**Product**
A vacuum pick-and-place nozzle: the exchangeable tip with which a placement machine lifts large surface-mount parts and sets them into solder paste.

**Who needs it**
Board assemblers who place packages and connectors up to 28 mm long. They need a gentle touch, a true angle and quick changes.

**Fits existing equipment**
- "Nozzle 7" holder: bore 7.15 mm. It needs a 7.0 mm shank 7 mm high, a 5.5 mm ball groove 3.4 to 4.9 mm above its end face, and a 10 mm shoulder on that face.
- Rack: hole 13.3 mm across with two flats 10.5 mm apart, 20 mm deep, its rim 6.7 mm below the holder's face. A locking plate with an 11 mm slot slides 1.5 mm above the rim. Up to 17 mm across is free.
- The rack strips the nozzle from the holder with 15 N.

**Targets**
- Reach below the holder's face: 20 to 27 mm
- Mass: 10 g at most
- Seals on a flat area 10 mm across
- Holds 1 N at 80 kPa of vacuum
- Open air path: at least 1 mm² everywhere
- Takes up 2.5 mm of height difference with no more than 2 N on the part
- Survives 10 N when pressed home, with nothing hard touching the part
- A part at rest on the nozzle keeps its height when vacuum is on
- Play at the tip against the shank: 0.3 degree and 0.05 mm each way at most
- Resistance from tip to shank: 10⁴ to 10⁹ ohm
- Worn contact face changed by hand
- Green, this size's colour code

**Environment**
Room air at 15 to 40 °C with traces of flux. Wiped with alcohol; hard parts washed ultrasonically. No oil near the boards.

**Business**
- 36,000 a year
- Factory cost: 15 dollars at most

## Design

## What the numbers ask for

Holding 1 N at 80 kPa takes 1 / 0.08 = 12.5 mm², a suction recess at least 4.0 mm across. The 10 mm flat area limits the outside.

Three loads matter: up to 2 N on the part during the cushion stroke, 10 N when pressed home, and 15 N when the rack strips the nozzle. The forces are small. Play, sealing and air passage decide most sizes.

## Soft in height, stiff in angle

The tip must give vertically but not turn. I use a spring-loaded plunger that slides in a fixed body, with a rubber pad at its foot. One cross pin through two slots in the plunger keys it, stops it at both ends and plugs its own hole.

| Choice | Taken | Rejected | Why it loses |
|---|---|---|---|
| Cushion | Sprung plunger | Rubber bellows | With no preload against a stop, it shortens whenever vacuum comes on |
| Key | Pin in slots | Hexagonal plunger | Six faces would have to fit closely to seal; a round fit can be ground and honed |
| Pin | 1.5 mm | 2 mm | In the 2.4 mm airway it leaves only 0.36 mm² |
| Rack flange | Acetal | Steel, one piece with the body | Its 0.57 cm³ weighs 4.4 g instead of 0.8 g, for a total above 11 g |
| Pin hole | Reamed in a soft collar | Wire-cut after hardening | Adds an estimated 8 dollars against a 15 dollar limit |

## Air past the pin

The plunger's stem is 3.17 mm with a 2.4 mm bore, so its wall is 0.385 mm. Beside the 1.505 mm pin, two gaps of 0.45 mm remain. Together they give 1.16 mm², the narrowest place in the air path.

There is no sliding seal, because its friction would hinder the return. The stem runs in a honed 3.2 mm bore with 0.03 mm of play. Over 9 mm of closed fit lies between the outside air and the slots. Leakage with the stem centred is πDh³Δp/(12μL) with h = 0.015 mm, about 0.1 litre a minute.

## A spring that outweighs the vacuum

Vacuum pulls the plunger inward with 0.08 × π/4 × 3.17² = 0.63 N. The preload has to exceed this, yet the force must stay under 2 N at the end of the 3 mm stroke. That calls for a soft spring, squeezed a long way.

- Wire 0.32 mm, outside 5.3 mm, 6.5 active coils: 70,000 × 0.32⁴ / (8 × 4.98³ × 6.5) = 0.114 N/mm.
- From 19 mm free to 8.7 mm fitted: 1.18 N. At 5.7 mm: 1.52 N.
- Solid length is about 9.5 × 0.32 = 3.0 mm, which leaves 2.7 mm.

The spring sits round the stem, outside the air path. The body's sleeve centres its top and a 4.5 mm spigot its foot. Both ends bear on steel.

## Vees that take out the play

Each slot ends in 90 degree vees. At rest the spring seats the upper pair on the pin, so angular play disappears while a part is carried. Their corners have a 0.55 mm radius, less than the pin's 0.75 mm, so the pin rests on the flanks.

During the stroke the slot's straight flanks guide the pin. They are 0.01 mm wider than the pin, which gives 0.005 / 1.39 = 0.0036 rad, or 0.21 degree each way. At the end of a 28 mm package that is 0.05 mm.

On the inner stop, 10 N less 1.5 N of spring force falls on four contact lines 0.42 mm long. Each carries 7.2 N/mm, and √(7.2 × 110,000 / (π × 0.75)) is about 580 MPa. Annealed 420 steel would be at the limit of denting, so the plunger is hardened to 50 HRC.

Sideways play depends on guide length. With 15.5 mm guided and the pad face 8.7 mm below the guide, it is 0.015 + 8.7 × 0.03 / 15.5 = 0.03 mm each way. Without the 3.6 mm sleeve it would be 0.046 mm, with almost nothing left for tolerances.

## Latching and stripping

The shank follows the holder. An undercut to 6.7 mm at its root keeps the corner radius inside the 7.15 mm mouth, so the holder lands on the step. The 3.8 mm vacuum port leaves 0.85 mm of wall under the ball groove.

A 16 mm disc lies on the rack's rim. Below it, a 13 mm hub with flats 10.2 mm apart enters the hole, led by a tapered nose. A rib of the moulding fills a ring groove in the body: 15 N on 8.3 mm² is 1.8 MPa. With half of that load at the disc's edge, 2.9 mm out from a hub flat, the disc bends at 7.5 × 2.9 / (12.3 × 1.2² / 6), about 7 MPa. A knurl stops the flange turning.

## A pad that comes off by hand

The pad is 8.5 mm across and 3.6 mm high, with a 5.3 × 1.3 mm recess at each end, so it works either way up. Between them a 3.4 mm lip snaps over a 4.4 mm barb and grips a 3.8 mm neck. The steel ends 0.5 mm behind the sealing face.

## How each piece is made

At 36,000 a year, moulds for the flange and pad pay off.

| Piece | Material | Process | What it asks of the shape |
|---|---|---|---|
| Body | Stainless 440C | Turned in two chuckings, cross-drilled, reamed, shank hardened, ground, honed, passivated | Tool radii, chamfered ends, pin hole away from the hardened shank |
| Flange | Acetal, green | Injection-moulded round the body | 0.5 degree of draft, parting under the disc, a plain land on the body for shut-off |
| Plunger | Stainless 420 | Turned, slots milled, hardened, stem and slots ground, passivated | Slot radii for cutter and wheel, a radius at the spigot |
| Spring | Stainless 304 | Cold-coiled | Closed ends, guided inside |
| Pad | Dissipative NBR, 65 Shore A | Compression-moulded | Seam 0.6 mm under the top, off the sealing faces |
| Cross pin | Stainless 420 | Bought, ISO 8734, 1.5 m6 × 8 | Reamed 1.49 mm hole with countersinks |

## Building it

1. Wash the steel pieces and check them for burrs.
2. Mould the flange round the body.
3. Slip the spring over the sleeve.
4. Push in the plunger and line up its slots with a 1.48 mm wire.
5. Press in the pin, which pushes the wire out. Its ends finish 1 mm below the collar's surface.
6. Snap on the pad.

## Against the brief

| Target | Verdict |
|---|---|
| Holder | Met: 7.0 × 7 mm shank, 5.5 mm groove, 10 mm step |
| Rack | Met: disc 16 × 1.2 mm where 17 × 1.5 is free, hub 13 and 10.2 mm in 13.3 and 10.5, 17.5 mm below the rim in 20; the 10 mm collar passes the plate's 11 mm slot |
| 15 N stripping | Met by calculation: 1.8 MPa on the rib, about 7 MPa in the disc; acetal yields at about 60 MPa and stands over 20 under repeated load |
| Reach 20 to 27 mm | Met: 24.2 mm |
| Mass 10 g | Met: about 8 g |
| 10 mm flat area | Met: pad 8.5 mm |
| Hold 1 N | Met: 0.08 × π/4 × 5.3² = 1.76 N |
| Air path 1 mm² | Met: 1.16 mm² at the pin, throughout the stroke |
| 2.5 mm under 2 N | Met: 3 mm, 1.52 N at the end |
| 10 N, nothing hard on the part | To be tested: the pad may give at most 0.5 mm before the steel reaches the part, and its 1 mm web carries the whole load. If it gives more, the web must be thicker or the barb shorter |
| Height kept under vacuum | Met in the plunger, 1.18 N against 0.63 N; the rubber's own give is to be tested |
| 0.3 degree | Met in the slots at 0.21 degree, or 0.27 degree with the thinnest m6 pin, if the slots are at most 0.001 mm oversize; the pad's grip on the neck is to be tested |
| 0.05 mm | Met in the guide at 0.03 mm, or 0.04 mm with the bore at the top of H6, if the stem is at most 0.009 mm undersize; the rubber's own give is to be tested |
| 10⁴ to 10⁹ ohm | To be tested |
| Face changed by hand | Snap fit without tools; the pull needed to free the lip from the barb is to be tested |
| Green | Met: coloured resin |
| Environment | Stainless steel, acetal and NBR suit it; the slide runs dry. Washing is to be tested |
| 15 dollars | Not costed; the soft collar, bought pin and moulded flange serve it, but quotes for 36,000 a year have to settle it |

Trade-offs, the first of them still open:

- The hard stem runs dry in an unhardened bore, so wear will slowly raise leakage and play. At 0.047 mm of clearance the tip reaches its 0.05 mm limit. A cycling test has to show when; if that is too soon, the guide must be hardened.
- The soft pin hole has to be gauged on every body, and the slots are ground to each lot of pins.
- With vacuum on, the push on a part falls to between 0.55 and 0.89 N. Apart from the weight, only the same 0.55 N resists a sudden downward start.
- Ordinary NBR could miss the resistance target, so the order has to name the dissipative compound.

design.py (build123d, millimetres) builds the pieces and their assembly, and ends with product, the parts list, where each made piece names the folder of its shop programs. Its other words: bodies: what moves as one, the first standing still; joins: how the copies of a body hold; joints: a tree, each at 0 in the pose drawn; stops: copies that meet at the end of a range; springs: their two ends; order: each copy with the way it comes from, and how far; show: about six seconds of the product at work; stands: false if it is held, hung or bolted down; mounted: what a wall, door or bench holds; part_of: the larger machine; yearly: how many are made in a year; spec: the ratings, loads, sizes and flows of such a product.

FILE: design.py
"""Vacuum pick-and-place nozzle with a sprung plunger and a rubber pad."""
from math import radians, sqrt, tan

from build123d import *


# Shank, to "nozzle 7": 7.0 x 7, ball groove 5.5, step 10. Heights count from the step.
SHANK_D, SHANK_H = 7, 7
HEAD_TOP_D, HEAD_CONE_H, SHANK_R = 5, 1.2, 0.25
GROOVE_D, GROOVE_FROM, GROOVE_TO, FLANK_H = 5.5, 3.4, 4.9, 0.4
RELIEF_D, RELIEF_H, RELIEF_R = 6.7, 0.6, 0.2  # undercut, so that the holder lands on the step
COLLAR_D, COLLAR_H = 10, 5.5

# Rest of the body
KNURL_D, KNURL_H = 7, 5.2  # seat of the flange, its straight knurl drawn plain
KEY_D, KEY_H = 6.2, 1.5  # ring groove in that seat, which the moulded flange fills
LAND_D, LAND_H = 6.2, 1.2  # plain end of that seat, below the knurl's roots, where the mould shuts off
SLEEVE_D, SLEEVE_H = 4.2, 3.6  # guide sleeve
BORE_D = 3.2  # honed guide, from the sleeve up to the port
PORT_D = 3.8
PORT_H, PORT_CONE_H = 4, 0.1  # the port ends in a drill's cone
EDGE, CORNER_R = 0.15, 0.25
PIN_SINK_D, PIN_DROP = 1.9, 2.4
PIN_HOLE_D = 1.49  # reamed to H6 for a press fit in the collar, which is left unhardened
PIN_D, PIN_L = 1.505, 8  # a 1.5 dowel at the middle of m6

# Flange
DISC_D, DISC_H, DISC_R = 16, 1.2, 0.15
HUB_D, HUB_FLATS, HUB_H = 13, 10.2, 4.7
NOSE_IN, NOSE_H, NOSE_R = 0.6, 0.9, 2
DRAFT = 0.5

# Pad
PAD_D, PAD_H, PAD_R = 8.5, 3.6, 0.15
CROWN_D, CROWN_H = 8.3, 0.6  # the band above the mould seam
RECESS_D, RECESS_H = 5.3, 1.3  # alike at both ends, so that the pad works either way up
LIP_STRETCH = 0.4  # the lip's grip on the neck

# Plunger. Heights count from the spring seat.
PLAY = 0.03  # running fit and gap seal: a ground stem in the honed H6 bore
AIRWAY_D = 2.4  # leaves 1.2 mm2 open beside the pin
SPIGOT_D, SPIGOT_H = 4.5, 0.5  # centres the spring's end coil on the steel seat
NECK_D = 3.8
BARB_D, BARB_TIP_D, BARB_H, BARB_LAND = 4.4, 3.3, 0.8, 0.1  # the tip enters the unstretched lip
STEM_H, STROKE, SLOT_R = 20.6, 3, 0.55
SLOT_PLAY = 0.01  # flanks ground to the pin hold the pad's angle to 0.2 degree each way

# Spring
SPRING_D, SPRING_H, COILS = 5.3, 8.7, 6.5
WIRE_D = 0.32  # 0.3 is too fine to coil at this diameter
SPRING_FREE = 19  # 1.18 N of preload outweighs the vacuum's 0.63 N on the plunger

# Sizes that follow
SHOULDER = COLLAR_H + KNURL_H + LAND_H
BODY_DROP = SHOULDER + SLEEVE_H
FLANGE_H = DISC_H + HUB_H
STEP_Z = PAD_H + SPRING_H + SHOULDER
PIN_Z = STEP_Z - PIN_DROP
STEM_D = BORE_D - PLAY
SLOT_L, SLOT_W = STROKE + sqrt(2) * PIN_D, PIN_D + SLOT_PLAY
SLOT_MID = PIN_Z - PAD_H - STROKE / 2
SEAT_D, SEAT_H = RECESS_D, RECESS_H  # the spring seat fills the upper recess
LIP_D, NECK_H = NECK_D - LIP_STRETCH, PAD_H - 2 * RECESS_H
FOOT_H = SEAT_H + NECK_H + BARB_H

STANDING = (Align.CENTER, Align.CENTER, Align.MIN)
HANGING = (Align.CENTER, Align.CENTER, Align.MAX)


def rim(part, d, z):
    """The circular edge of diameter d at height z."""
    circles = part.edges().filter_by(GeomType.CIRCLE)
    return circles.filter_by(lambda e: abs(2 * e.radius - d) + abs(e.arc_center.Z - z) < 0.001)


def make_body():
    """Origin on the step that bears against the holder."""
    with BuildPart() as body:
        # Shank: undercut, pilot, ball groove and coned head
        with BuildSketch(Plane.XZ):
            Polygon(
                (0, 0),
                (RELIEF_D / 2, 0),
                (RELIEF_D / 2, RELIEF_H / 2),
                (SHANK_D / 2, RELIEF_H),
                (SHANK_D / 2, GROOVE_FROM - FLANK_H),
                (GROOVE_D / 2, GROOVE_FROM),
                (GROOVE_D / 2, GROOVE_TO),
                (SHANK_D / 2, GROOVE_TO + FLANK_H),
                (SHANK_D / 2, SHANK_H - HEAD_CONE_H),
                (HEAD_TOP_D / 2, SHANK_H),
                (0, SHANK_H),
                align=None,
            )
        revolve(axis=Axis.Z)
        for height in (GROOVE_FROM - FLANK_H, GROOVE_TO + FLANK_H, SHANK_H - HEAD_CONE_H):
            fillet(rim(body, SHANK_D, height), SHANK_R)
        # Collar, flange seat, shut-off land and guide sleeve
        Cylinder(COLLAR_D / 2, COLLAR_H, align=HANGING)
        Cylinder(KNURL_D / 2, COLLAR_H + KNURL_H, align=HANGING)
        Cylinder(LAND_D / 2, SHOULDER, align=HANGING)
        Cylinder(SLEEVE_D / 2, BODY_DROP, align=HANGING)
        chamfer(rim(body, COLLAR_D, 0) + rim(body, LAND_D, -SHOULDER) + rim(body, SLEEVE_D, -BODY_DROP), EDGE)
        fillet(rim(body, RELIEF_D, 0), RELIEF_R)
        fillet(rim(body, KNURL_D, -COLLAR_H) + rim(body, SLEEVE_D, -SHOULDER), CORNER_R)
        # Ring groove that locks the flange
        with BuildSketch(Plane.XY.offset(-COLLAR_H - KNURL_H / 2)):
            Circle(KNURL_D / 2)
            Circle(KEY_D / 2, mode=Mode.SUBTRACT)
        extrude(amount=KEY_H / 2, both=True, mode=Mode.SUBTRACT)
        # Vacuum port and guide bore
        with Locations((0, 0, SHANK_H)):
            CounterBoreHole(BORE_D / 2, PORT_D / 2, PORT_H)
        with Locations((0, 0, SHANK_H - PORT_H)):
            Cone(BORE_D / 2, PORT_D / 2, PORT_CONE_H, align=HANGING, mode=Mode.SUBTRACT)
        # Pin hole, countersunk at both ends
        with Locations(*[Plane((side * COLLAR_D / 2, 0, -PIN_DROP), z_dir=(side, 0, 0)) for side in (-1, 1)]):
            CounterSinkHole(PIN_HOLE_D / 2, PIN_SINK_D / 2, COLLAR_D / 2, counter_sink_angle=90)
    return body.part


def hub_section(width):
    """Half the hub's upright section: a drafted side that blends into the tapered nose."""
    side = width / 2 - (HUB_H - NOSE_H) * tan(radians(DRAFT))
    with BuildSketch() as section:
        Polygon(
            (0, -FLANGE_H),
            (width / 2 - NOSE_IN, -FLANGE_H),
            (side, NOSE_H - FLANGE_H),
            (width / 2, -DISC_H),
            (0, -DISC_H),
            align=None,
        )
        fillet(section.vertices().group_by(Axis.Y)[1], NOSE_R)
    return section.sketch


def make_flange():
    """Origin on the face that bears against the collar."""
    with BuildPart() as flange:
        # Hub; its nose leads it into the rack
        with BuildSketch(Plane.XZ):
            add(hub_section(HUB_D))
        revolve(axis=Axis.Z)
        # Two flats key it there
        with BuildSketch(Plane.XZ):
            add(hub_section(HUB_FLATS))
            mirror(about=Plane.YZ)
        extrude(amount=HUB_D, both=True, mode=Mode.INTERSECT)
        # Disc
        Cylinder(DISC_D / 2, DISC_H, align=HANGING)
        fillet(rim(flange, DISC_D, 0), DISC_R)
        # Moulded round the body's seat
        Hole(KEY_D / 2)
        with Locations((0, 0, COLLAR_H)):
            add(make_body(), mode=Mode.SUBTRACT)
    return flange.part


def slot_corners(width):
    """A slot that ends in two square vees: (across, along), anticlockwise."""
    flank = (SLOT_L - width) / 2
    half = [(width / 2, flank), (0, SLOT_L / 2), (-width / 2, flank)]
    return half + [(-across, -along) for across, along in half]


def make_plunger():
    """Origin on the spring seat."""
    with BuildPart() as plunger:
        # Foot: spring seat, neck and barb
        with BuildSketch(Plane.XZ):
            Polygon(
                (0, -FOOT_H),
                (BARB_TIP_D / 2, -FOOT_H),
                (BARB_D / 2, -SEAT_H - NECK_H - BARB_LAND),
                (BARB_D / 2, -SEAT_H - NECK_H),
                (NECK_D / 2, -SEAT_H - NECK_H),
                (NECK_D / 2, -SEAT_H),
                (SEAT_D / 2, -SEAT_H),
                (SEAT_D / 2, 0),
                (0, 0),
                align=None,
            )
        revolve(axis=Axis.Z)
        # Spigot, stem and airway
        Cylinder(SPIGOT_D / 2, SPIGOT_H, align=STANDING)
        Cylinder(STEM_D / 2, STEM_H, align=STANDING)
        chamfer(rim(plunger, STEM_D, STEM_H) + rim(plunger, SPIGOT_D, SPIGOT_H), EDGE)
        fillet(rim(plunger, STEM_D, SPIGOT_H), CORNER_R)
        Hole(AIRWAY_D / 2)
        # Slots: their flanks turn the pad; their vees stop the stroke and seat on the pin without play
        with BuildSketch(Plane.YZ) as slot:
            with Locations((0, SLOT_MID)):
                Polygon(*slot_corners(SLOT_W))
            fillet(slot.vertices(), SLOT_R)
        extrude(amount=STEM_D, both=True, mode=Mode.SUBTRACT)
    return plunger.part


def make_pad():
    """Origin on the sealing face. Drawn as moulded, before the lip is stretched."""
    with BuildPart() as pad:
        Cylinder(PAD_D / 2, PAD_H - CROWN_H, align=STANDING)
        Cylinder(CROWN_D / 2, PAD_H, align=STANDING)
        fillet(rim(pad, CROWN_D, PAD_H) + rim(pad, PAD_D, 0), PAD_R)
        # Recesses for the spring seat and for suction; the lip between them has rounded mouths
        with Locations(Pos(Z=PAD_H), Rot(X=180)):
            CounterBoreHole(LIP_D / 2, RECESS_D / 2, RECESS_H)
        fillet(rim(pad, LIP_D, RECESS_H) + rim(pad, LIP_D, PAD_H - RECESS_H), PAD_R)
    return pad.part


def make_spring():
    """The room that the coils take, at the fitted length."""
    with BuildPart() as spring:
        Cylinder(SPRING_D / 2, SPRING_H, align=STANDING)
        Hole(SPRING_D / 2 - WIRE_D)
    return spring.part


def make_cross_pin():
    """Hardened and ground dowel, ISO 8734. It keys the plunger and plugs both ends of the cross hole."""
    with BuildPart() as pin:
        Cylinder(PIN_D / 2, PIN_L)
        chamfer(pin.edges().filter_by(GeomType.CIRCLE), EDGE)
    return pin.part


if __name__ == "__main__":
    assembly = Compound(children=[
        Location((0, 0, STEP_Z)) * make_body(),  # Body-1
        Location((0, 0, STEP_Z - COLLAR_H)) * make_flange(),  # Flange-1
        Location((0, 0, PAD_H)) * make_plunger(),  # Plunger-1
        Location((0, 0, PAD_H)) * make_spring(),  # Spring-1
        Location((0, 0, PIN_Z), (0, 90, 0)) * make_cross_pin(),  # Cross pin-1
        Location((0, 0, 0)) * make_pad(),  # Pad-1
    ])

product = {
    "name": "Pick-and-place nozzle",
    "yearly": 36000,
    "part_of": "pick-and-place machine",
    "pieces": {
        "Body": {"folder": "body", "material": "stainless steel 440C", "finish": "stainless steel"},
        "Flange": {"folder": "flange", "material": "acetal (POM)", "finish": "#2b8238 plastic"},
        "Plunger": {"folder": "plunger", "material": "stainless steel 420", "finish": "stainless steel"},
        "Spring": {"folder": "spring", "material": "stainless steel 304", "finish": "stainless steel"},
        "Pad": {"folder": "pad", "material": "rubber NBR", "finish": "black rubber"},
        "Cross pin": {"bought": "hardened dowel pin ISO 8734 1.5 m6 x 8 C1", "material": "stainless steel 420",
                      "finish": "stainless steel", "grams": 0.11},
    },
    # Only the spring's lower end moves with the plunger; its upper end stays on the body
    "bodies": {"body": ["Body-1", "Flange-1", "Cross pin-1"], "plunger": ["Plunger-1", "Pad-1", "Spring-1"]},
    "joins": [
        ["Flange-1", "Body-1", "overmould"],
        ["Cross pin-1", "Body-1", "press"],
        ["Pad-1", "Plunger-1", "snap"],
    ],
    "joints": [{"name": "cushion", "type": "slide", "on": "body", "moves": "plunger",
                "at": [0, 0, STEP_Z - SHOULDER], "axis": [0, 0, 1], "range": [0, STROKE]}],
    "stops": [{"joint": "cushion", "at": end, "between": ["Plunger-1", "Cross pin-1"]} for end in (0, STROKE)],
    "springs": [{"copy": "Spring-1", "from": ["plunger", [0, 0, PAD_H]], "to": ["body", [0, 0, PAD_H + SPRING_H]]}],
    "order": [
        {"put": ["Body-1"]},
        {"put": ["Flange-1"], "from": [0, 0, -1], "travel": BODY_DROP},  # moulded in place, not slid on
        {"put": ["Spring-1"], "from": [0, 0, -1], "travel": SPRING_H},  # goes on at its free length
        {"put": ["Plunger-1"], "from": [0, 0, -1], "travel": STEM_H + FOOT_H},
        {"put": ["Cross pin-1"], "from": [-1, 0, 0], "travel": DISC_D},  # it pushes out a slip wire that lines up the slots
        {"put": ["Pad-1"], "from": [0, 0, -1], "travel": 2 * PAD_H},
    ],
    "show": [
        {"move": {"cushion": STROKE / 2}, "seconds": 1.2},  # touch down and pick
        {"move": {"cushion": 0}, "seconds": 1.2},
        {"move": {"cushion": STROKE}, "seconds": 1.8},  # press the part into the paste
        {"move": {"cushion": 0}, "seconds": 1.8},
    ],
    "stands": False,  # at work it hangs in the machine's holder
    "mounted": ["Body-1"],
    "spec": {
        "size": [DISC_D, DISC_D, STEP_Z + SHANK_H],
        "grams": 8,
        "mates": [["Body-1", "nozzle 7", [0, 0, STEP_Z], [0, 0, 1]]],
        "vacuum": ["Body-1", "Plunger-1", "Cross pin-1", "Pad-1"],
        "mbar": 200,
        "wetted": ["Body-1", "Plunger-1", "Cross pin-1", "Pad-1"],
        "meets": ["air"],  # with traces of flux, and alcohol when it is cleaned
        "range_c": [15, 40],
        "flows": [{"of": "air", "bar": -0.8, "in": [0, 0, 0.5], "out": [0, 0, STEP_Z + SHANK_H - 0.5], "bore": 1.1}],
        "loads": [{"on": "Pad-1", "newtons": 10, "way": [0, 0, 1], "at": [0, 0, 0]},  # set down onto the inner stop
                  {"on": "Flange-1", "newtons": 15, "way": [0, 0, -1]}],  # the rack strips it from the holder
    },
}
